**Product**
A fire pit grill: an open wood-fire bowl for the garden, with gear above it for hanging a pot, standing a pan and grilling.

**Who and why**
Households and small campsites that want one fire to sit round and cook a meal on.

**Cooking**
- Hang a 10 kg pot from a bail up to 10 mm thick. Proof load 20 kg, no lasting bend.
- Change the pot's height over at least 250 mm, in steps of 50 mm or less.
- Stand a 5 kg pan or kettle over the fire.
- Grill 4 kg of food on at least 0.12 m². Pieces of 25 mm must not fall through. The loaded grill lifts off by hand, held at least 250 mm outside the bowl.
- No paint or zinc where food touches (food-contact rules, EC 1935/2004).

**Size and handling**
- Bowl at least 700 mm across; rim 350 to 500 mm above ground.
- Overall height up to 1,700 mm.
- Fits a 1,000 mm circle with the grill off.
- Up to 50 kg complete; two people carry it cold.
- Strips for winter without tools; nothing longer than 1,500 mm.

**Surroundings**
- Outdoors all year, on lawn or paving. Rain must drain.
- Stays upright, with the pot gear in place and loaded, on a 10 degree slope, whichever cooking gear is fitted.

**Business**
- 400 a year.
- Works cost up to €240, for a shop price near €690.

**Maker**
A small metalware firm with saws, presses, lathes, mills, welding and a paint booth. Suppliers within reach do laser and plasma cutting, tube bending, forging, casting, spinning, deep drawing, wire work, galvanising, enamelling, plastics, woodturning and standard hardware.

The designer's answer:

**What the loads come to**

The hung pot governs the upper gear: 200 N at proof. The pan puts 50 N over the fire. The grill's 40 N matters most when someone lifts it by the ends, because the food is then far from the hands. The 10 degree slope applies to the whole product and also to whatever holds the pot.

**Where the pot's support stands**

A single post on the rim is the simplest support. Its arm reaches 400 mm to the middle, so the proof load puts 200 × 400 = 80,000 N·mm into it. A 20 mm post, 1,050 mm tall, turns by 80,000 × 1,050 / (210,000 × 7,854) = 0.05 rad, and the pot sinks 20 mm. That moment also goes into thin sheet at one place.

A tripod carries the pot in thrust instead. With its feet on the ground outside an 800 mm bowl, it needs a circle of about 1,100 mm even at the full 1,700 mm height. A smaller bowl would let it in, but the feet would still stand on soft turf where people walk.

So the tripod stands inside the bowl. Three 15 mm bars, 1,260 mm long, lean 14 degrees, and their feet meet the sloping wall. At proof load, with about 70 N of gear, each foot carries 270 / 3 = 90 N. The Euler load of such a leg is about 3,200 N. The bar also leaves 3.5 mm of steel on each side of an 8 mm cross hole.

**Keeping the feet on a sloping wall**

Each foot has a level 8 mm peg that lies on the lower edge of an 11 mm hole in the wall. The peg stops the foot sliding down or round. The leg's lean presses the foot outward, 90 × tan 14° = 22 N, so the peg stays in. The pegs show about 10 mm outside the bowl.

With the shelf off, a 10 degree slope lifts the uphill foot: 270 × (1,230 × sin 10° − 169 × cos 10°) / 507 = 25 N. Its leg then draws it inward with 25 × tan 14° = 6 N, and friction alone would have to keep the peg in. So each peg has a level 2.5 mm cross hole outside the wall for a spring clip. The peg can rise about 1 mm to the top of its hole, which slopes with the wall, and the clip keeps it there. The three clips come in the box. They go in when the tripod is stood up, before the fire is lit, and pull out by hand.

At the top, a 10 mm ring is the hinge pin for three eyes, one on each leg. Each leg can swing only toward the axis or away from it, so the tripod closes for storage. An 8 mm bar welded across the ring holds the chain.

**Setting the pot's height**

A bought 5 × 35 chain of 13 links gives 35 mm steps, with nothing to wind or lock. The cook moves an S-hook to another link. The hook's load line lies 25 mm from the wire at the side of each bend: 200 × 25 / 21.2 = 236 MPa in 6 mm wire. Soft 304 yields near 210 MPa, so the hook is hard-drawn 301.

**A shelf that also locks the tripod**

The pan stands on a triangle of 8 mm rod, 520 mm a side, with five bars. The whole 50 N at the middle of a side gives 50 × 520 / 4 / 50.3 = 129 MPa; 6 mm rod would see 307 MPa and bend. The shelf hangs in a hook on each leg, about 70 mm above the rim. To come off, it lifts 6.5 mm, turns 2.8 degrees and rises past the hooks; then it is turned clear and taken out between the legs.

A short tie across each corner stands 1.5 mm inside the hook. With the shelf on, the legs cannot fold and the pegs cannot leave their holes.

**A grill without a pivot**

A swinging grill needs a clamp and bearing in the heat. Here two rods pass over the shelf's side and under the next bar, about 75 mm further in, and the grill's own weight wedges them. The cooking surface is 22 wires of 3 mm at 22 mm pitch.

Lifted by the grips, each rod carries 28 N with its own share of the grill. With all of it at the innermost wire, 617 mm from the hand, that gives 28 × 617 / 98.2 = 176 MPa in 10 mm 304, which yields near 210. An 8 mm rod would hold evenly spread food, at 192 MPa, but stay bent once the food's centre lay more than about 45 mm toward the fire.

**The bowl and its foot**

The bowl is 800 mm across and 337 mm deep, in 3 mm sheet. Rivet tails lie flush inside in countersinks 1.8 mm deep, which would leave only 0.2 mm of a 2 mm sheet. Bowl and pedestal weigh about 27.5 kg; in 4 mm they would gain 9 kg and take the product past 50 kg.

The pedestal lifts the rim to 445 mm. It meets the bowl's flat floor over 340 mm and widens to a 424 mm foot. Rain runs through a loose strainer in the floor, into the pedestal and out by holes in its side. The owner spreads grit over the strainer to keep embers off it.

A 40 × 5 mm band stiffens the rim and takes the handles' upper rivets.

**Processes that fit 400 a year**

Cost decides the bowl. A drawing die at, say, €40,000 adds €100 to each unit in the first year, against a €240 target. Spinning needs only a former, so bowl and pedestal are spun. That asks for a flat floor with a centre hole, and for shapes that open steadily.

The handles are sand cast in ductile iron from one pattern, with a flat parting and draft. Casting gives the stepped, curved back that fits band and wall. They are riveted, since iron welds badly to thin sheet.

The band is flat bar, rolled to a hoop. The strainer is laser cut. Apart from the bought chain, the tripod and shelf are sawn or bent from stock bar and welded. The grill is resistance welded before its turned acacia grips go on, each with a spun stainless ferrule.

The bowl's outside, the pedestal and the tripod get heat-resistant black paint. The bowl's inside and the shelf are bare steel, seasoned with vegetable oil.

**Bought parts**

Chain, 34 solid rivets of 8 mm in four lengths, 20 large washers, and three stainless spring clips of 2 mm wire for the 8 mm pegs, all standard.

**Order of assembly**

1. Draw the band round the bowl, weld its butt and tack it. Drill the wall through band and clamped handles.
2. Rivet on the painted pedestal, then the band and handles.
3. Weld the shelf in a jig. Weld the hooks to the legs, stand the legs round the shelf, and weld the ringed eyes on top.
4. Stand the tripod in its own bowl, push the pegs through legs and wall, and weld them with their cross holes level. Then hang the chain and weld in its bar.
5. Take the tripod out, paint, oil and cure. Lay in the strainer.
6. Weld the grill, then bond on the grips.

**Check against the brief**

- Bowl width: met, 800 mm. Rim height: met, 445 mm.
- Overall height: met, 1,503 mm.
- Circle with the grill off: met, 860 mm over the handles.
- Mass: met, 42 kg; the tripod lifts out before carrying.
- Pot height: met at the hook, 315 mm from the fourth link to the last, in 35 mm steps. A wide pot loses the top steps to the legs, and one over about 330 mm tall with its bail loses the lowest to the shelf. In the top four positions the spare links hang below the hook, by up to 140 mm, and lie on the pot. Losing two steps leaves 245 mm, a miss, so the pot sizes that keep 250 mm have to be worked out, and so has a way to hook up the spare links.
- Hook proof load: holds by calculation, 236 MPa against over 900 in hard-drawn 301; to be tested. A 10 mm bail fits its 44 mm bend.
- Pan: holds by calculation on its own, 129 MPa in a shelf side against 235 when cold. At 600 °C the steel keeps only about 110 MPa, so a shelf that gets that hot needs thicker sides; its temperature has to be measured. A pan over a hot fire, and pan and loaded grill together, are to be tested.
- Grill: met on gaps, 19 mm. Area is **missed** where it counts: the surface is 0.15 m², but only about 0.09 m² of it lies above the bowl, and the rest stands outside the rim. Longer wires, overhanging the rods, must bring 0.03 m² more over the fire; how far the legs let them reach has to be worked out. Lifting 4 kg holds by calculation even with the food heaped at the inner end, 176 MPa against 210.
- Hand distance: met, just over 300 mm outside the rim. Grip temperature is to be tested.
- Food contact: no paint or zinc on shelf, grill or hook; compliance to be tested.
- Storage: met, the closed tripod is about 1,280 mm long.
- Drainage: to be tested with grit in place.
- Outdoors all year: not shown; paint and oiled steel need a weathering test.
- Slope: the product tips at about 17 degrees with the pot hung and the loaded grill downhill. With the shelf on, the tripod is locked and the target is met. With the shelf off, the uphill foot unloads near 8 degrees (169 mm / 1,230 mm). With the clips in, the target is met by calculation: at 10 degrees the hole's upper edge takes 25 N and the clip 6 N. Without them, that use needs fairly level ground.
- Cost: not costed; parts and work must be priced against €240 before release. Spinning, stock rod, one handle pattern and bought chain serve it.

Only friction and its upward tilt keep the grill from sliding out. Each rod must get a stop behind its shelf bar, low enough to pass once the grips are lifted; its height, and how the tilted grill then goes in and out past the bar, have to be worked out.

I accept some trade-offs. Each tripod fits its own bowl, because the pegs are welded there. Bare steel needs oiling after use. With no ash pan, the bowl does not belong on a wooden deck.

Two more points stay open. The handles are too hot to touch during a fire, and need a warning on the bowl. Paint on the legs' feet will probably burn off, so they need a finish that outlasts the fire.

The model below still lacks the stops, the longer wires, a way to hook up the spare links, the warning and the feet's lasting finish, and shows the pegs without their loose clips. The stops hold up any release, because a hot load can fall without them; the wires hold it up too, because the brief asks for the grill's area.

design.py (build123d, millimetres) builds the pieces and their assembly, and ends with product, the parts list, where each made piece names the folder of its shop programs. Its other words: bodies: what moves as one, the first standing still; joins: how the copies of a body hold; joints: a tree, each at 0 in the pose drawn; after: joints that move first; holds_by: the pair that keeps a setting, or hand, or load; loose: taken away before the rest moves; stops: copies that meet at the end of a range; order: each copy with the way it comes from, and how far; show: about six seconds of the product at work; set: formed after fitting; comes_out: pulls right out; slack: loose by nature, but captive; along: threaded on before the wire is fixed; carries: the load of its use; yearly: how many are made in a year; spec: the ratings, loads, sizes and flows of such a product; turn: leaves its place by turning.

FILE: design.py
"""Fire bowl on a pedestal, with a cooking tripod, chain and hook, a rod shelf and a wire grill."""
from math import asin, cos, degrees, hypot, radians, sin, sqrt, tan

from build123d import *


# Bowl and rim band
BOWL_D = 800  # over the band
RIM_Z = 445
SHEET = 3
WALL_LEAN = 12  # of the straight wall, from upright
WALL_L = 115
BELLY_R = 315
KNUCKLE_R = 60
WELL_D = 80  # the floor's opening, in which the strainer lies
BAND_W, BAND_T, BAND_EDGE = 40, 5, 2  # the hoop is drawn tight round the bowl; its butt is then welded and dressed flush
BOWL_TURN = 6  # of the handles against the shelf

# Rivets, DIN 660, in DIN 101 holes: round head outside, tail set flush in a countersink; setting swells the shank to fill its hole too
RIVET_D, RIVET_HOLE, RIVET_SINK_D = 8, 8.4, 12
RIVET_HEAD_D, RIVET_HEAD_H = 14, 4.8
RIVET_TAIL = 4  # at least so much stands out before it is set; what the countersink doesn't take is ground off
RIVET_LENGTHS = (10, 12, 14, 16, 18, 20, 22, 25)  # as sold
RIM_RIVETS = 20
WASHER_D, WASHER_T = 24, 2  # ISO 7093, under the heads on the band
FLOOR_RIVETS, FLOOR_PCD = 6, 150

# Pedestal
PEDESTAL_H = 105  # to its flat top
PEDESTAL_SIDE = [(175, PEDESTAL_H - SHEET), (185, 36), (196, 33), (197, 18), (208, 15), (209, 0)]  # inside corners: radius, height
PEDESTAL_BEND = 6
DRAIN_D = 60
WEEP_D, WEEP_Z, WEEP_ANGLES = 5, 4.5, (60, 120)  # let the rain out on paving
VENT_D, VENT_Z, VENT_ANGLES = 16, 55, (30, 90, 150)  # stay open above turf and ash

# Drain strainer: lies loose on the pedestal's top, flush with the floor, under the bed of grit
STRAINER_D, STRAINER_HOLE = 76, 3
STRAINER_RINGS = [(0, 1), (11, 6), (22, 12)]  # radius, holes

# Loop handle
HANDLE_D, HANDLE_R = 20, 65
HANDLE_RISE = 115  # of the arch over the upper rivets
HANDLE_TUCK, HANDLE_ROOT = 12, 35  # lean and length of its straight ends
HANDLE_PARTING = 5  # off the wall; the arch leans with the wall, so that the parting is flat
HANDLE_DRAFT, HANDLE_FILLET = 3, 3
PAD_WAIST, PAD_BLEND, PAD_H, PAD_BEVEL = 30, 28, 3.5, 40
BOSS_D, BOSS_H, SEAT_D = 18, 6, 16
UPPER_LOBE_D, LOWER_LOBE_D = 46, 38
UPPER_SEAT, LOWER_SEAT = 16, 9  # of the rivets' heads, off the wall
PAD_RIVETS = [(8, BAND_W / 2, UPPER_SEAT), (6, 82, LOWER_SEAT)]  # degrees from the middle, way down the wall, seat

# Tripod
LEG_D, LEG_L, LEG_LEAN = 15, 1260, 14
TRIPOD_TURN = 11.5  # each leg stands so far to the side of its corner of the shelf
RING_D, RING_R = 10, 31
EYE_AF, EYE_L, EYE_BORE = 18, 12, 11.2  # hexagon bar; the ring's curve leaves 0.5 of play in the bore, so the leg swings only toward the axis
CHAIN_BAR_D = 8
PEG_D, PEG_L, PEG_UP = 8, 35, 12  # lies level, so far above the foot, and passes through the bowl's wall
PEG_HOLE = 11  # in the wall
CLIP_HOLE, CLIP_UP = 2.5, 5  # across the peg, so far from its outer end: for the loose spring clip that keeps it in the wall
LUG_D, LUG_R, LUG_DIP, LUG_FLAT = 8, 12, 40, 2  # the hooks that carry the shelf: its side lies on the flat of a dip
LUG_TIP = 5  # curls back over the side, so that the grill can't lever a corner out
LUG_INSET = 32  # from the shelf's corner
SHELF_RISE, SHELF_TWIST, SHELF_CLEAR = 6.5, 2.8, 26  # to come off: up out of the dips, round from under the tips, up past the curls

# Chain, DIN 5685-C 5 x 35, and S-hook of hard-drawn wire; chain bar and hook pass the links' 10 mm opening
CHAIN_D, CHAIN_P, CHAIN_W, CHAIN_N = 5, 35, 20, 13
CHAIN_STEP = CHAIN_P - 0.02  # keeps the links a hair apart
HOOK_LINK = 10  # counted from the top; each link is one step of height
HOOK_D, HOOK_R, HOOK_TIP = 6, 25, 35  # the lower bend is like the upper one
HOOK_TIP_SLOPE, HOOK_SHANK_LEAN = 50, 21
HOOK_POINT = 2
HOOK_TILT = 4  # its shank lies against the spare links

# Shelf
SHELF_SIDE, SHELF_D, SHELF_BARS = 520, 8, 5
TIE_D, TIE_GAP = 5, 1.5  # the ties stand so far from the hooks, and keep the legs from folding

# Wire grill
GRILL_SLOPE = 14.6  # brings the far prong into the corner of the last bar and the side, which holds it sideways
ROD_D = 10
ROD_CHAMFER, PRONG_L, STEM_L = 1, 90, 155
WIRE_D, WIRES, WIRE_PITCH = 3, 22, 22
WIRE_RISE, WIRE_DROP, WIRE_R, WIRE_TIP = 13, 30, 8, 1  # height over the rods; slope and radius of the shoulders; end past the curl
FIRST_WIRE = 55.2  # inside the shelf's edge, where it meets the first bar
GRIP_D, GRIP_L, GRIP_END_R, GRIP_EDGE = 26, 120, 9, 2
NECK_D, NECK_L, NECK_R = 18, 10, 2
TANG_L = 60
TANG_HOLE = ROD_D + 0.2  # leaves room for the epoxy
FERRULE_T, FERRULE_HOLE = 0.5, ROD_D + 0.4


def sind(angle):
    return sin(radians(angle))


def cosd(angle):
    return cos(radians(angle))


def tand(angle):
    return tan(radians(angle))


# The bowl's inside, worked out from the rim down
RIM_R = BOWL_D / 2 - (BAND_T + SHEET) * cosd(WALL_LEAN)
FLOOR_Z = PEDESTAL_H + SHEET
BELLY_X = RIM_R - WALL_L * sind(WALL_LEAN) - BELLY_R * cosd(WALL_LEAN)
BELLY_Z = RIM_Z - WALL_L * cosd(WALL_LEAN) + BELLY_R * sind(WALL_LEAN)
BELLY_END = degrees(asin((BELLY_Z - FLOOR_Z - KNUCKLE_R) / (BELLY_R - KNUCKLE_R)))
RIM_PLANE = Plane((RIM_R, 0, RIM_Z), x_dir=(cosd(WALL_LEAN), 0, -sind(WALL_LEAN)), z_dir=(0, -1, 0))  # x out of the wall, y up along it

# Each leg swings about its eye; its foot lies against the belly, and its peg on the lower edge of a hole
EYE_R = RING_R - (EYE_L / 2) ** 2 / (4 * RING_R - 2 * RING_D)
LEG_REACH = EYE_AF / 2 + LEG_L
FOOT_R = EYE_R + LEG_REACH * sind(LEG_LEAN) + LEG_D / 2 * cosd(LEG_LEAN)
FOOT_Z = BELLY_Z - sqrt(BELLY_R**2 - (FOOT_R - BELLY_X) ** 2)
RING_Z = FOOT_Z + LEG_REACH * cosd(LEG_LEAN) - LEG_D / 2 * sind(LEG_LEAN)
PEG_Z = RING_Z - (LEG_REACH - PEG_UP) * cosd(LEG_LEAN)
PEG_HOLE_DIP = degrees(asin((BELLY_Z - PEG_Z + PEG_D / 2) / BELLY_R) - asin(PEG_HOLE / 2 / BELLY_R))
CHAIN_BAR_L = sqrt((2 * RING_R - RING_D) ** 2 - CHAIN_BAR_D**2)
HOOK_Z = RING_Z + CHAIN_BAR_D / 2 - HOOK_LINK * CHAIN_STEP + CHAIN_D + HOOK_D / 2
HOOK_BEND = HOOK_TIP_SLOPE + 90 + HOOK_SHANK_LEAN
HOOK_SHANK = 2 * HOOK_R / tand(HOOK_SHANK_LEAN)

# The shelf lies where the hooks' arms meet the legs
CORNER_R = SHELF_SIDE / 2 / cosd(30)
BAR_PITCH = SHELF_SIDE * cosd(30) / (SHELF_BARS + 1)
LUG_X, LUG_Y = LUG_INSET * tand(30), CORNER_R - LUG_INSET
LUG_RUN, LUG_DROP = LUG_FLAT + 2 * LUG_R * sind(LUG_DIP), 2 * LUG_R * (1 - cosd(LUG_DIP))
LUG_ARM = LUG_Y * tand(TRIPOD_TURN) - LUG_X - LUG_RUN - LEG_D / 2 - LUG_D / 2 * sind(LEG_LEAN) * sind(TRIPOD_TURN)
LUG_Z = RING_Z - (LUG_Y / cosd(TRIPOD_TURN) - EYE_R) / tand(LEG_LEAN) - LUG_DROP
SHELF_Z = LUG_Z + (LUG_D + SHELF_D) / 2
TIE_DROP = (SHELF_D - TIE_D) / 2  # flush with the shelf's underside
TIE_Y = LUG_Y - (LUG_D + TIE_D) / 2 - TIE_GAP
BAR_YS = [-CORNER_R / 2 + (i + 1) * BAR_PITCH for i in range(SHELF_BARS)]

# The grill's prongs pass over the shelf's side and under its first and last bar
GRILL_W = (SHELF_BARS - 1) * BAR_PITCH / cosd(30)
PRONG_OVER = (SHELF_D + ROD_D) / 2 / cosd(GRILL_SLOPE)
PRONG_UNDER = (SHELF_D + ROD_D) / 2 * hypot(1, 2 * tand(GRILL_SLOPE))
GRILL_SHIFT = (PRONG_OVER + PRONG_UNDER) / tand(GRILL_SLOPE) * tand(30)
WIRE_XS = [i * WIRE_PITCH - FIRST_WIRE for i in range(WIRES)]
GRIP_X = WIRE_XS[-1] + STEM_L
ROD_L = PRONG_L + (WIRES - 1) * WIRE_PITCH + STEM_L + TANG_L
WIRE_CURL = (ROD_D + WIRE_D) / 2
WIRE_RAMP = (WIRE_RISE - WIRE_CURL * cosd(WIRE_DROP) - WIRE_R * (1 - cosd(WIRE_DROP))) / sind(WIRE_DROP)
WIRE_FLAT = GRILL_W - 2 * (WIRE_RAMP * cosd(WIRE_DROP) + (WIRE_R - WIRE_CURL) * sind(WIRE_DROP))

ON_END = (Align.CENTER, Align.CENTER, Align.MIN)
HANGING = (Align.CENTER, Align.CENTER, Align.MAX)


def on_wall(angle, down, off=0):
    """A place on the bowl's outside, so far down from the rim: z out of the wall, y up along it."""
    return Rot(Z=angle) * RIM_PLANE.location * Pos(SHEET + off, -down) * Rot(Y=90)


HANDLE_ANGLES = (-90, 90)
HANDLE_SEAT = on_wall(0, BAND_W / 2, HANDLE_PARTING)
RIM_HOLES = [on_wall(HANDLE_ANGLES[0] + i * 360 / RIM_RIVETS, BAND_W / 2) for i in range(RIM_RIVETS)]
UPPER_HOLES, LOWER_HOLES = ([on_wall(middle + side * angle, down) for middle in HANDLE_ANGLES for side in (-1, 1)] for angle, down, _ in PAD_RIVETS)
PAD_SEATS = [HANDLE_SEAT.inverse() * on_wall(side * angle, down, seat) for angle, down, seat in PAD_RIVETS for side in (-1, 1)]
FLOOR_HOLES = PolarLocations(FLOOR_PCD / 2, FLOOR_RIVETS).locations
INNER_HOLES = [hole * Pos(Z=-SHEET) * Rot(X=180) for hole in RIM_HOLES + UPPER_HOLES + LOWER_HOLES] + [Pos(Z=FLOOR_Z) * hole for hole in FLOOR_HOLES]
PEG_HOLES = [Rot(Z=90 + 120 * i - TRIPOD_TURN - BOWL_TURN) * Pos(BELLY_X, 0, BELLY_Z) * Rot(Y=PEG_HOLE_DIP) * Pos(X=BELLY_R + SHEET) * Rot(Y=90) for i in range(3)]
PEG_SEAT = Pos(Z=PEG_UP - LEG_L) * Rot(X=90 - LEG_LEAN) * Pos(Z=LEG_D / 2)  # on the leg: z toward the tripod's axis
WEEP_HOLES = [Rot(Z=angle) * Pos(PEDESTAL_SIDE[-1][0] + SHEET, 0, WEEP_Z) * Rot(Y=90) for angle in WEEP_ANGLES]
VENT_HOLES = [Rot(Z=angle) * Pos(PEDESTAL_SIDE[1][0] + SHEET, 0, VENT_Z) * Rot(Y=90) for angle in VENT_ANGLES]
STRAINER_HOLES = [place for radius, count in STRAINER_RINGS for place in PolarLocations(radius, count)]


def bent_rod(path, d):
    with BuildPart() as rod:
        with BuildSketch(Plane(path @ 0, z_dir=path % 0)):
            Circle(d / 2)
        sweep(path=path)
    return rod.part


def mitred_rod(d, length, mitre):
    """Along x, longer on its -y side."""
    with BuildPart() as rod:
        Cylinder(d / 2, length + 4 * d, rotation=(0, 90, 0))
        for side in (-1, 1):
            split(bisect_by=Plane((side * length / 2, 0, 0), z_dir=(-side * cosd(mitre), -sind(mitre), 0)))
    return rod.part


def spun_shell(inside, outside):
    """A shell about z between two lines of radius and height."""
    with BuildPart() as shell:
        with BuildSketch(Plane.XZ):
            with BuildLine():
                add([inside, outside])
                for end in (inside @ 0, inside @ 1):
                    Line(end, min(outside @ 0, outside @ 1, key=lambda p: (p - end).length))
            make_face()
        revolve(axis=Axis.Z)
    return shell.part


def bowl_line(off=0):
    """So far out from the bowl's inside."""
    with BuildLine() as line:
        wall = PolarLine((RIM_R + off * cosd(WALL_LEAN), RIM_Z - off * sind(WALL_LEAN)), WALL_L, -90 - WALL_LEAN)
        belly = JernArc(wall @ 1, wall % 1, BELLY_R + off, WALL_LEAN - BELLY_END)
        knuckle = JernArc(belly @ 1, belly % 1, KNUCKLE_R + off, BELLY_END - 90)
        Line(knuckle @ 1, (WELL_D / 2, FLOOR_Z - off))
    return line.wire()


def pedestal_line():
    with BuildLine() as line:
        FilletPolyline((DRAIN_D / 2, PEDESTAL_H - SHEET), *PEDESTAL_SIDE, radius=PEDESTAL_BEND)
    return line.wire()


def ferrule_line():
    with BuildLine() as line:
        FilletPolyline((FERRULE_HOLE / 2, 0), (NECK_D / 2, 0), (NECK_D / 2, NECK_L - FERRULE_T), radius=NECK_R)
    return line.wire()


def make_bowl():
    shell = spun_shell(bowl_line(), bowl_line(SHEET))
    with BuildPart() as bowl:
        add(shell)
        with Locations(INNER_HOLES):
            CounterSinkHole(RIVET_HOLE / 2, RIVET_SINK_D / 2, 2 * SHEET, 90)
        with Locations(PEG_HOLES):
            Hole(PEG_HOLE / 2, 2 * SHEET)
    return bowl.part


def make_rim_band():
    with BuildPart() as band:
        with BuildSketch(RIM_PLANE):
            with Locations((SHEET + BAND_T / 2, -BAND_W / 2)):
                RectangleRounded(BAND_T, BAND_W, BAND_EDGE)
        revolve(axis=Axis.Z)
        with Locations(*RIM_HOLES, *UPPER_HOLES):
            Cylinder(RIVET_HOLE / 2, 4 * BAND_T, mode=Mode.SUBTRACT)
    return band.part


def make_pedestal():
    shell = spun_shell(pedestal_line(), pedestal_line().offset_2d(SHEET, side=Side.LEFT, closed=False))
    with BuildPart() as pedestal:
        add(shell)
        with Locations([Pos(Z=PEDESTAL_H) * hole for hole in FLOOR_HOLES]):
            Hole(RIVET_HOLE / 2, 2 * SHEET)
        with Locations(WEEP_HOLES):
            Cylinder(WEEP_D / 2, 4 * SHEET, mode=Mode.SUBTRACT)
        with Locations(VENT_HOLES):
            Hole(VENT_D / 2, 4 * SHEET)
    return pedestal.part


def make_strainer():
    with BuildPart() as strainer:
        with BuildSketch():
            Circle(STRAINER_D / 2)
            with Locations(STRAINER_HOLES):
                Circle(STRAINER_HOLE / 2, mode=Mode.SUBTRACT)
        extrude(amount=SHEET)
    return strainer.part


def handle_casting():
    """Parted at z = 0; its back follows the band and the wall."""
    upper, lower = (Vector(seat.position.X, seat.position.Y) for seat in PAD_SEATS[1::2])
    with BuildPart() as bowl_side:
        with BuildSketch(RIM_PLANE) as section:
            with Locations((SHEET, 0)):
                Polygon((-HANDLE_D, -WALL_L), (0, -WALL_L), (0, -BAND_W - BAND_T), (BAND_T, -BAND_W), (BAND_T, 0), (-HANDLE_D, HANDLE_D), align=None)
            fillet(section.vertices().group_by(Axis.X)[-1], HANDLE_FILLET)
        revolve(axis=Axis.Z)
    with BuildPart() as handle:
        with BuildSketch(mode=Mode.PRIVATE) as pad:
            with Locations(upper):
                Circle(UPPER_LOBE_D / 2)
            with Locations(lower):
                Circle(LOWER_LOBE_D / 2)
            SlotCenterPoint((upper + lower) / 2, upper, PAD_WAIST)
            fillet(pad.vertices().sort_by_distance((upper + lower) / 2)[:4], PAD_BLEND)
        extrude(pad.sketch, PAD_H, dir=(0, 0, 1), taper=PAD_BEVEL)
        extrude(pad.sketch, HANDLE_D, dir=(0, 0, -1), taper=HANDLE_DRAFT)
        with Locations(upper + (0, 0, PAD_H)):
            Cone(UPPER_LOBE_D / 2 - PAD_H, BOSS_D / 2, BOSS_H, align=ON_END)
        mirror(about=Plane.YZ)
        with BuildLine() as arch:
            crown = CenterArc((0, HANDLE_RISE - HANDLE_R), HANDLE_R, -HANDLE_TUCK, 180 + 2 * HANDLE_TUCK)
            root = PolarLine(crown @ 0, HANDLE_ROOT, -90 - HANDLE_TUCK)
            mirror(root, about=Plane.YZ)
        with BuildSketch(Plane(arch.wire() @ 0, z_dir=arch.wire() % 0)):
            Circle(HANDLE_D / 2)
        sweep(path=arch.wire())
        add(HANDLE_SEAT.inverse() * bowl_side.part, mode=Mode.SUBTRACT)
        with Locations(PAD_SEATS):
            Cone(SEAT_D / 2, SEAT_D, RIVET_HEAD_H, align=ON_END, mode=Mode.SUBTRACT)
    return handle.part


def make_handle():
    casting = handle_casting()
    with BuildPart() as handle:
        add(casting)
        with Locations(PAD_SEATS):
            Hole(RIVET_HOLE / 2, HANDLE_D)
    return handle.part


def make_rivet(grip):
    with BuildPart() as rivet:
        with BuildSketch(Plane.XZ):
            with BuildLine():
                Polyline((0, RIVET_HEAD_H), (0, -grip), (RIVET_SINK_D / 2, -grip), (RIVET_D / 2, (RIVET_SINK_D - RIVET_D) / 2 - grip), (RIVET_D / 2, 0), (RIVET_HEAD_D / 2, 0))
                TangentArc((0, RIVET_HEAD_H), (RIVET_HEAD_D / 2, 0), tangent=(1, 0))
            make_face()
        revolve(axis=Axis.Z)
    return rivet.part


def make_rim_washer():
    with BuildPart() as washer:
        Cylinder(WASHER_D / 2, WASHER_T, align=ON_END)
        Hole(RIVET_HOLE / 2)
    return washer.part


def make_leg():
    with BuildPart() as leg:
        Cylinder(LEG_D / 2, LEG_L, align=HANGING)
        with Locations(PEG_SEAT):
            Hole(PEG_D / 2, 2 * LEG_D)
    return leg.part


def make_foot_peg():
    with BuildPart() as peg:
        Cylinder(PEG_D / 2, PEG_L, align=HANGING)
        with Locations((0, 0, CLIP_UP - PEG_L)):
            Cylinder(CLIP_HOLE / 2, 2 * PEG_D, rotation=(0, 90, 0), mode=Mode.SUBTRACT)
    return peg.part


def make_leg_eye():
    with BuildPart() as eye:
        with BuildSketch(Plane.YZ):
            RegularPolygon(EYE_AF / 2, 6, major_radius=False)
            Circle(EYE_BORE / 2, mode=Mode.SUBTRACT)
        extrude(amount=EYE_L / 2, both=True)
    return eye.part


def lug_line():
    """Its origin is where the curl begins."""
    with BuildLine() as path:
        arm = PolarLine((LUG_RUN + LUG_ARM, LUG_DROP), LUG_ARM, 180)
        dip = JernArc(arm @ 1, arm % 1, LUG_R, LUG_DIP)
        seat = JernArc(dip @ 1, dip % 1, LUG_R, -LUG_DIP)
        flat = PolarLine(seat @ 1, LUG_FLAT, 180)
        curl = JernArc(flat @ 1, flat % 1, LUG_R, -180)
        PolarLine(curl @ 1, LUG_TIP, 0)
    return path.wire().rotate(Axis.X, 90)


def make_shelf_lug():
    return bent_rod(lug_line(), LUG_D)


def make_head_ring():
    with BuildPart() as ring:
        Torus(RING_R, RING_D / 2)
    return ring.part


def make_chain_bar():
    with BuildPart() as bar:
        Cylinder(CHAIN_BAR_D / 2, CHAIN_BAR_L, rotation=(0, 90, 0))
    return bar.part


def make_chain():
    """Its origin is the inside of the top link, which lies across x."""
    with BuildSketch(Plane.YZ) as middle:
        SlotOverall(CHAIN_P + CHAIN_D, CHAIN_W - CHAIN_D, rotation=90)
    link = bent_rod(middle.sketch.wire(), CHAIN_D).solid()
    return Part([Location((0, 0, -CHAIN_P / 2 - i * CHAIN_STEP), (0, 0, 90 * (i % 2))) * link for i in range(CHAIN_N)])


def hook_line():
    """Its origin is the crown of the upper bend."""
    heading = Vector(cosd(HOOK_TIP_SLOPE), sind(HOOK_TIP_SLOPE))
    start = Vector(-HOOK_R * heading.Y, HOOK_R * (heading.X - 1))
    with BuildLine() as path:
        Line(start - heading * HOOK_TIP, start)
        upper = JernArc(start, heading, HOOK_R, -HOOK_BEND)
        shank = PolarLine(upper @ 1, HOOK_SHANK, -90 - HOOK_SHANK_LEAN)
        lower = JernArc(shank @ 1, shank % 1, HOOK_R, HOOK_BEND)
        Line(lower @ 1, lower @ 1 + heading * HOOK_TIP)
    return path.wire().rotate(Axis.X, 90)


def make_s_hook():
    rod = bent_rod(hook_line(), HOOK_D)
    with BuildPart() as hook:
        add(rod)
        chamfer([end.edge() for end in hook.faces().filter_by(GeomType.PLANE)], HOOK_POINT)
    return hook.part


def span(y):
    """The clear length between the shelf's sides at y."""
    return 2 * (CORNER_R - y) * tand(30) - SHELF_D / cosd(30)


def make_shelf_side():
    return mitred_rod(SHELF_D, SHELF_SIDE, 60)


def make_shelf_bar(number):
    return mitred_rod(SHELF_D, span(BAR_YS[number - 1]), 30)


def make_corner_tie():
    return mitred_rod(TIE_D, span(TIE_Y), 30)


def make_grill_rod():
    with BuildPart() as rod:
        Cylinder(ROD_D / 2, ROD_L, align=HANGING)
        chamfer(rod.edges().filter_by(GeomType.CIRCLE), ROD_CHAMFER)
    return rod.part

def wire_line():
    """Along y; its ends curl over the rods, which lie at z = 0."""
    with BuildLine() as path:
        flat = Line((-WIRE_FLAT / 2, WIRE_RISE), (WIRE_FLAT / 2, WIRE_RISE))
        shoulder = JernArc(flat @ 1, flat % 1, WIRE_R, -WIRE_DROP)
        ramp = PolarLine(shoulder @ 1, WIRE_RAMP, -WIRE_DROP)
        curl = JernArc(ramp @ 1, ramp % 1, WIRE_CURL, WIRE_DROP - 90)
        tip = PolarLine(curl @ 1, WIRE_TIP, -90)
        mirror([shoulder, ramp, curl, tip], about=Plane.YZ)
    return Plane.YZ * path.wire()


def make_grill_wire():
    return bent_rod(wire_line(), WIRE_D)


def make_grip():
    """Its neck starts at z = 0."""
    with BuildPart() as grip:
        with Locations((0, 0, NECK_L)):
            Cylinder(GRIP_D / 2, GRIP_L, align=ON_END)
        fillet(grip.edges().sort_by(Axis.Z)[-1], GRIP_END_R)
        fillet(grip.edges().sort_by(Axis.Z)[0], GRIP_EDGE)
        Cylinder(NECK_D / 2, NECK_L, align=ON_END)
        fillet(grip.edges().sort_by(Axis.Z)[0], NECK_R)
        Cylinder(TANG_HOLE / 2, TANG_L, align=ON_END, mode=Mode.SUBTRACT)
    return grip.part

def make_ferrule():
    return spun_shell(ferrule_line(), ferrule_line().offset_2d(FERRULE_T, side=Side.RIGHT, closed=False))


# Places
BOWL = Rot(Z=BOWL_TURN)
THIRDS = [Rot(Z=120 * i) for i in range(3)]
EYES = [third * Rot(Z=-TRIPOD_TURN) * Pos(0, EYE_R, RING_Z) * Rot(X=LEG_LEAN) for third in THIRDS]
LEGS = [eye * Pos(Z=-EYE_AF / 2) for eye in EYES]
HEAD = THIRDS[1] * Rot(Z=-TRIPOD_TURN)  # the chain bar lies square to a leg, clear of the eyes
HOOK = HEAD * Pos(Z=HOOK_Z) * Rot(Z=-90) * Rot(X=-HOOK_TILT)
SHELF = Pos(Z=SHELF_Z)
GRILL = SHELF * Rot(Z=150) * Pos(CORNER_R / 2, -GRILL_SHIFT, PRONG_OVER) * Rot(Y=-GRILL_SLOPE)
GRIPS = [GRILL * Pos(GRIP_X, side * GRILL_W / 2) * Rot(Y=90) for side in (1, -1)]
RIVETS = {  # grip, and where the heads lie
    "Floor rivet": (2 * SHEET, [Pos(Z=PEDESTAL_H - SHEET) * hole * Rot(X=180) for hole in FLOOR_HOLES]),
    "Rim rivet": (SHEET + BAND_T + WASHER_T, [hole * Pos(Z=BAND_T + WASHER_T) for hole in RIM_HOLES]),
    "Upper handle rivet": (SHEET + UPPER_SEAT, [hole * Pos(Z=UPPER_SEAT) for hole in UPPER_HOLES]),
    "Lower handle rivet": (SHEET + LOWER_SEAT, [hole * Pos(Z=LOWER_SEAT) for hole in LOWER_HOLES]),
}

if __name__ == "__main__":
    handle, washer = make_handle(), make_rim_washer()
    leg, peg, eye, lug = make_leg(), make_foot_peg(), make_leg_eye(), make_shelf_lug()
    side, tie = make_shelf_side(), make_corner_tie()
    rod, wire, grip, ferrule = make_grill_rod(), make_grill_wire(), make_grip(), make_ferrule()
    rivets = {}
    for name, (length, places) in RIVETS.items():
        rivet = make_rivet(length)
        rivets[name] = [BOWL * place * rivet for place in places]
    assembly = Compound(children=[
        BOWL * make_pedestal(),  # Pedestal-1
        BOWL * make_bowl(),  # Bowl-1
        BOWL * Pos(Z=PEDESTAL_H) * make_strainer(),  # Strainer-1
        BOWL * make_rim_band(),  # Rim band-1
        *[BOWL * Rot(Z=angle) * HANDLE_SEAT * handle for angle in HANDLE_ANGLES],  # Handle
        *rivets["Floor rivet"],  # Floor rivet
        *[BOWL * hole * Pos(Z=BAND_T) * washer for hole in RIM_HOLES],  # Rim washer
        *rivets["Rim rivet"],  # Rim rivet
        *rivets["Upper handle rivet"],  # Upper handle rivet
        *rivets["Lower handle rivet"],  # Lower handle rivet
        *[place * leg for place in LEGS],  # Leg
        *[place * PEG_SEAT * peg for place in LEGS],  # Foot peg
        *[place * eye for place in EYES],  # Leg eye
        *[third * Pos(LUG_X, LUG_Y, LUG_Z) * lug for third in THIRDS],  # Shelf lug
        HEAD * Pos(Z=RING_Z) * make_head_ring(),  # Head ring-1
        HEAD * Pos(Z=RING_Z) * make_chain_bar(),  # Chain bar-1
        HEAD * Pos(Z=RING_Z + CHAIN_BAR_D / 2) * make_chain(),  # Chain-1
        HOOK * make_s_hook(),  # S-hook-1
        *[SHELF * third * Pos(Y=-CORNER_R / 2) * side for third in THIRDS],  # Shelf side
        *[SHELF * third * Pos(0, TIE_Y, -TIE_DROP) * tie for third in THIRDS],  # Corner tie
        SHELF * Pos(Y=BAR_YS[0]) * make_shelf_bar(1),  # Shelf bar A-1
        SHELF * Pos(Y=BAR_YS[1]) * make_shelf_bar(2),  # Shelf bar B-1
        SHELF * Pos(Y=BAR_YS[2]) * make_shelf_bar(3),  # Shelf bar C-1
        SHELF * Pos(Y=BAR_YS[3]) * make_shelf_bar(4),  # Shelf bar D-1
        SHELF * Pos(Y=BAR_YS[4]) * make_shelf_bar(5),  # Shelf bar E-1
        *[place * Pos(Z=TANG_L) * rod for place in GRIPS],  # Grill rod
        *[GRILL * Pos(X=x) * wire for x in WIRE_XS],  # Grill wire
        *[place * grip for place in GRIPS],  # Grip
        *[place * ferrule for place in GRIPS],  # Ferrule
    ])


def copies(name, count):
    return [f"{name}-{i + 1}" for i in range(count)]


def way(place, x, y, z):
    """A direction of that place, in the product's frame."""
    return list((place * Pos(x, y, z)).position - place.position)


def made(name, material, finish, **more):
    return {name: {"folder": name.lower().replace(" ", "_").replace("-", "_"), "material": material, "finish": finish, **more}}


STEEL, SHEET_STEEL, STAINLESS, WOOD = "mild steel S235", "steel DC01", "stainless steel 304", "acacia"
LEG_STEEL, HARD_STAINLESS = "structural steel S355", "stainless spring steel 301"
STOVE_BLACK = "#2b2928 paint"
BARS = [f"Shelf bar {letter}" for letter in "ABCDE"]
SHELF_RODS = copies("Shelf side", 3) + copies("Corner tie", 3) + [f"{bar}-1" for bar in BARS]
ON_LEG = ("Leg eye", "Shelf lug", "Foot peg")
FOLDS = [f"fold {i}" for i in (1, 2, 3)]
UP, DOWN = [0, 0, 1], [0, 0, -1]

product = {
    "name": "Fire bowl with cooking tripod and grill",
    "yearly": 400,
    "pieces": {
        **made("Pedestal", SHEET_STEEL, STOVE_BLACK),
        # Bowl and band are painted outside only; the fire side is bare steel, seasoned with vegetable oil, which also seals the band's lap
        **made("Bowl", SHEET_STEEL, STOVE_BLACK, inside="blackened steel"),
        **made("Rim band", STEEL, STOVE_BLACK, inside="blackened steel"),
        **made("Strainer", SHEET_STEEL, STOVE_BLACK),
        **made("Handle", "ductile iron", STOVE_BLACK),
        **{name: {"bought": f"solid rivet DIN 660 {RIVET_D} x {min(sold for sold in RIVET_LENGTHS if sold >= length + RIVET_TAIL)}", "material": "mild steel", "finish": STOVE_BLACK, "set": True} for name, (length, _) in RIVETS.items()},
        "Rim washer": {"bought": f"large washer ISO7093 M{RIVET_D}, {WASHER_D} x {WASHER_T}, plain steel", "material": "mild steel", "finish": STOVE_BLACK},
        **made("Leg", LEG_STEEL, STOVE_BLACK),
        **made("Foot peg", STEEL, STOVE_BLACK),
        **made("Leg eye", STEEL, STOVE_BLACK),
        **made("Shelf lug", STEEL, STOVE_BLACK),
        **made("Head ring", STEEL, STOVE_BLACK),
        **made("Chain bar", STEEL, STOVE_BLACK),
        "Chain": {"bought": f"link chain DIN5685-C 5 x 35, {CHAIN_N} links, 160 kg, black", "material": "mild steel", "finish": "blackened steel", "grams": 15 * CHAIN_N},
        **made("S-hook", HARD_STAINLESS, "stainless steel"),
        **{name: entry for rods in ("Shelf side", "Corner tie", *BARS) for name, entry in made(rods, STEEL, "blackened steel").items()},
        **made("Grill rod", STAINLESS, "stainless steel"),
        **made("Grill wire", STAINLESS, "stainless steel"),
        **made("Grip", WOOD, WOOD),
        **made("Ferrule", STAINLESS, "stainless steel"),
    },
    "bodies": {
        "frame": [],
        "head": ["Head ring-1", "Chain bar-1"],
        **{f"leg {i}": [f"{piece}-{i}" for piece in ("Leg", *ON_LEG)] for i in (1, 2, 3)},
        "shelf": SHELF_RODS,
        "chain": ["Chain-1"],
        "hook": ["S-hook-1"],
        "grill": [*copies("Grill rod", 2), *copies("Grill wire", WIRES), *copies("Grip", 2), *copies("Ferrule", 2)],
    },
    "joins": [
        # Each rivet's tail is upset in the bowl's countersink
        *[[rivet, "Bowl-1", "stake"] for name, (_, places) in RIVETS.items() for rivet in copies(name, len(places))],
        ["Strainer-1", "Pedestal-1", "rests"],
        # Tack welds hold the band while it is drilled with the bowl; the clamped handles' holes guide the drill for their own rivets
        ["Rim band-1", "Bowl-1", "weld"],
        # MIG welds; their beads are left off, and the shelf's corners are dressed round
        ["Chain bar-1", "Head ring-1", "weld"],
        *[[f"{piece}-{i}", f"Leg-{i}", "weld"] for piece in ON_LEG for i in (1, 2, 3)],
        *[[f"Shelf side-{i}", f"Shelf side-{i % 3 + 1}", "weld"] for i in (1, 2, 3)],
        *[[f"Corner tie-{i}", f"Shelf side-{k}", "weld"] for i in (1, 2, 3) for k in (1, 2, 3) if k != i],
        *[[f"{bar}-1", f"Shelf side-{k}", "weld"] for bar in BARS for k in (2, 3)],
        # Resistance welds at the crossings
        *[[wire, rod, "weld"] for wire in copies("Grill wire", WIRES) for rod in copies("Grill rod", 2)],
        # The ferrule is rolled tight on the neck, then the grip is bonded on its rod
        *[[f"{piece}-{i}", f"Grip-{i}", join] for piece, join in (("Ferrule", "crimp"), ("Grill rod", "glue")) for i in (1, 2)],
    ],
    "joints": [
        # With the shelf off and the clips pulled out, the tripod is lifted by its head: the legs swing in as it rises, and the pegs slide out of the wall
        {"name": "lift", "type": "slide", "on": "frame", "moves": "head", "at": [0, 0, FOOT_Z], "axis": UP, "range": [0, 200], "comes_out": True, "holds_by": "hand", "after": {fold: 0.8 for fold in FOLDS}},
        # Standing, the weight on the level pegs keeps the feet against the wall; lifted out, the legs close like an umbrella round the hook
        *[{"name": fold, "type": "hinge", "on": "head", "moves": f"leg {i + 1}", "at": list(eye.position), "axis": way(eye, -1, 0, 0), "range": [-218, shut], "after": {"lift": 200}}
          for i, (fold, eye, shut) in enumerate(zip(FOLDS, EYES, (13, 11, 13)))],
        # The shelf comes off the standing tripod like a bayonet; turned clear of the hooks, it goes out between the legs or down into the cold bowl
        {"name": "unhook", "type": "turn-slide", "on": "head", "moves": "shelf", "at": [0, 0, SHELF_Z], "axis": UP, "loose": True,
         "range": {"slide": [-315, SHELF_CLEAR], "turn": [-SHELF_TWIST, 40]}, "after": {"draw": 450, "unhook.slide": SHELF_CLEAR, "unhook.turn": 40}},
        # The chain is limp and swings every way until it meets a leg; the hook sets the height in any link that it can reach
        {"name": "swing", "type": "hinge", "on": "head", "moves": "chain", "at": [0, 0, RING_Z], "axis": way(HEAD, 1, 0, 0), "range": [-16, 10.5], "slack": True},
        {"name": "dangle", "type": "hinge", "on": "chain", "moves": "hook", "at": [0, 0, HOOK_Z], "axis": way(HOOK, -1, 0, 0), "slack": True},
        # The grill's own weight wedges its prongs in the shelf; it slides when the grips are lifted
        {"name": "draw", "type": "slide", "on": "shelf", "moves": "grill", "at": list(GRILL.position), "axis": way(GRILL, 1, 0, 0), "range": [0, 450], "loose": True},
    ],
    "stops": [{"joint": "draw", "at": 0, "between": ["Grill wire-1", "Shelf bar A-1"]}],
    "order": [
        # The bowl lies on its rim for the floor rivets
        {"put": ["Bowl-1"]},
        {"put": ["Rim band-1"], "from": DOWN, "travel": RIM_Z},
        {"put": ["Pedestal-1"], "from": DOWN, "travel": 50},
        {"put": copies("Floor rivet", FLOOR_RIVETS), "from": DOWN, "travel": PEDESTAL_H + 10},
        *[{"put": [f"{piece}-{i + 1}"], "from": way(BOWL * hole, 0, 0, 1), "travel": 40} for i, hole in enumerate(RIM_HOLES) for piece in ("Rim washer", "Rim rivet")],
        *[{"put": [handle], "from": way(BOWL * Rot(Z=angle) * HANDLE_SEAT, 0, 0, 1), "travel": 60} for handle, angle in zip(copies("Handle", 2), HANDLE_ANGLES)],
        *[{"put": [rivet], "from": way(BOWL * hole, 0, 0, 1), "travel": 50} for rivet, hole in zip(copies("Upper handle rivet", 4) + copies("Lower handle rivet", 4), UPPER_HOLES + LOWER_HOLES)],
        {"group": "shelf", "steps": [{"put": [SHELF_RODS[0]]}, *[{"put": [rod], "from": UP, "travel": 30} for rod in SHELF_RODS[1:]]]},
        *[{"group": f"leg {i + 1}", "steps": [{"put": [f"Leg-{i + 1}"]}, {"put": [f"Shelf lug-{i + 1}"], "from": way(third, -1, 0, 0), "travel": 30}]} for i, third in enumerate(THIRDS)],
        {"group": "head", "steps": [{"put": ["Head ring-1"]}, {"put": copies("Leg eye", 3), "along": "Head ring-1"}]},
        # The eyes are welded square on the legs' tops
        {"group": "tripod", "steps": [
            {"put": ["@shelf"]},
            *[{"put": [f"@leg {i + 1}"], "path": [[0, 0, -SHELF_RISE], way(third, -LUG_Y * sind(SHELF_TWIST), 0, 0), [0, 0, SHELF_RISE - SHELF_CLEAR], way(third, 150, 0, 0)]} for i, third in enumerate(THIRDS)],
            {"put": ["@head"], "from": UP, "travel": 30},
        ]},
        # The bowl, not yet painted, is the jig for the last welds: the pegs, and the bar that shuts the chain's top link in the ring
        {"put": ["@tripod"], "from": UP, "travel": 300},
        *[{"put": [f"Foot peg-{i + 1}"], "path": [way(leg * PEG_SEAT, 0, 0, 2 * PEG_L), way(leg * PEG_SEAT, 60, 210, 0), way(leg * PEG_SEAT, 0, 0, -600)]} for i, leg in enumerate(LEGS)],
        {"put": ["Chain-1"], "from": UP, "travel": (CHAIN_N + 1) * CHAIN_P},
        {"put": ["Chain bar-1"], "path": [[0, 0, -EYE_AF], way(HEAD, 2 * CHAIN_BAR_L, 0, 0)]},
        # Shelf and tripod come out again for the paint: the bowl lies on its rim, and the chain is masked
        {"put": ["Strainer-1"], "path": [[0, 0, RIM_Z - PEDESTAL_H + 30], [BOWL_D, 0, 0]]},
        {"put": ["S-hook-1"], "path": [way(HOOK, 11, 0, 12), way(HOOK, 8, 0, 6.3), way(HOOK * Rot(Y=-HOOK_TIP_SLOPE), 2 * HOOK_TIP, 0, 0), way(HOOK, 300, 0, 0)]},
        *[{"group": f"grip {i}", "steps": [{"put": [f"Grip-{i}"]}, {"put": [f"Ferrule-{i}"], "from": way(GRILL, -1, 0, 0), "travel": 20}]} for i in (1, 2)],
        {"group": "grill", "steps": [
            {"put": copies("Grill rod", 2)},
            {"put": copies("Grill wire", WIRES), "from": way(GRILL, 0, 0, 1), "travel": 30},
            *[{"put": [f"@grip {i}"], "from": way(GRILL, 1, 0, 0), "travel": TANG_L + 10} for i in (1, 2)],
        ]},
        {"put": ["@grill"], "from": way(GRILL, 1, 0, 0), "travel": 400},
    ],
    "show": [
        {"move": {"draw": 150, "swing": 7, "dangle": 8}, "seconds": 1.5},
        {"move": {"swing": -7, "dangle": 0}, "seconds": 1.5},
        {"move": {"draw": 0, "swing": 3}, "seconds": 2},
        {"move": {"swing": 0}, "seconds": 1},
    ],
    "spec": {"size": [None, None, 1500], "grams": 42400, "use": "outdoor"},
    "carries": [{"on": ["S-hook-1"], "newtons": 200}, {"on": [f"{bar}-1" for bar in BARS], "newtons": 50}, {"on": copies("Grill wire", WIRES), "newtons": 40}],
}
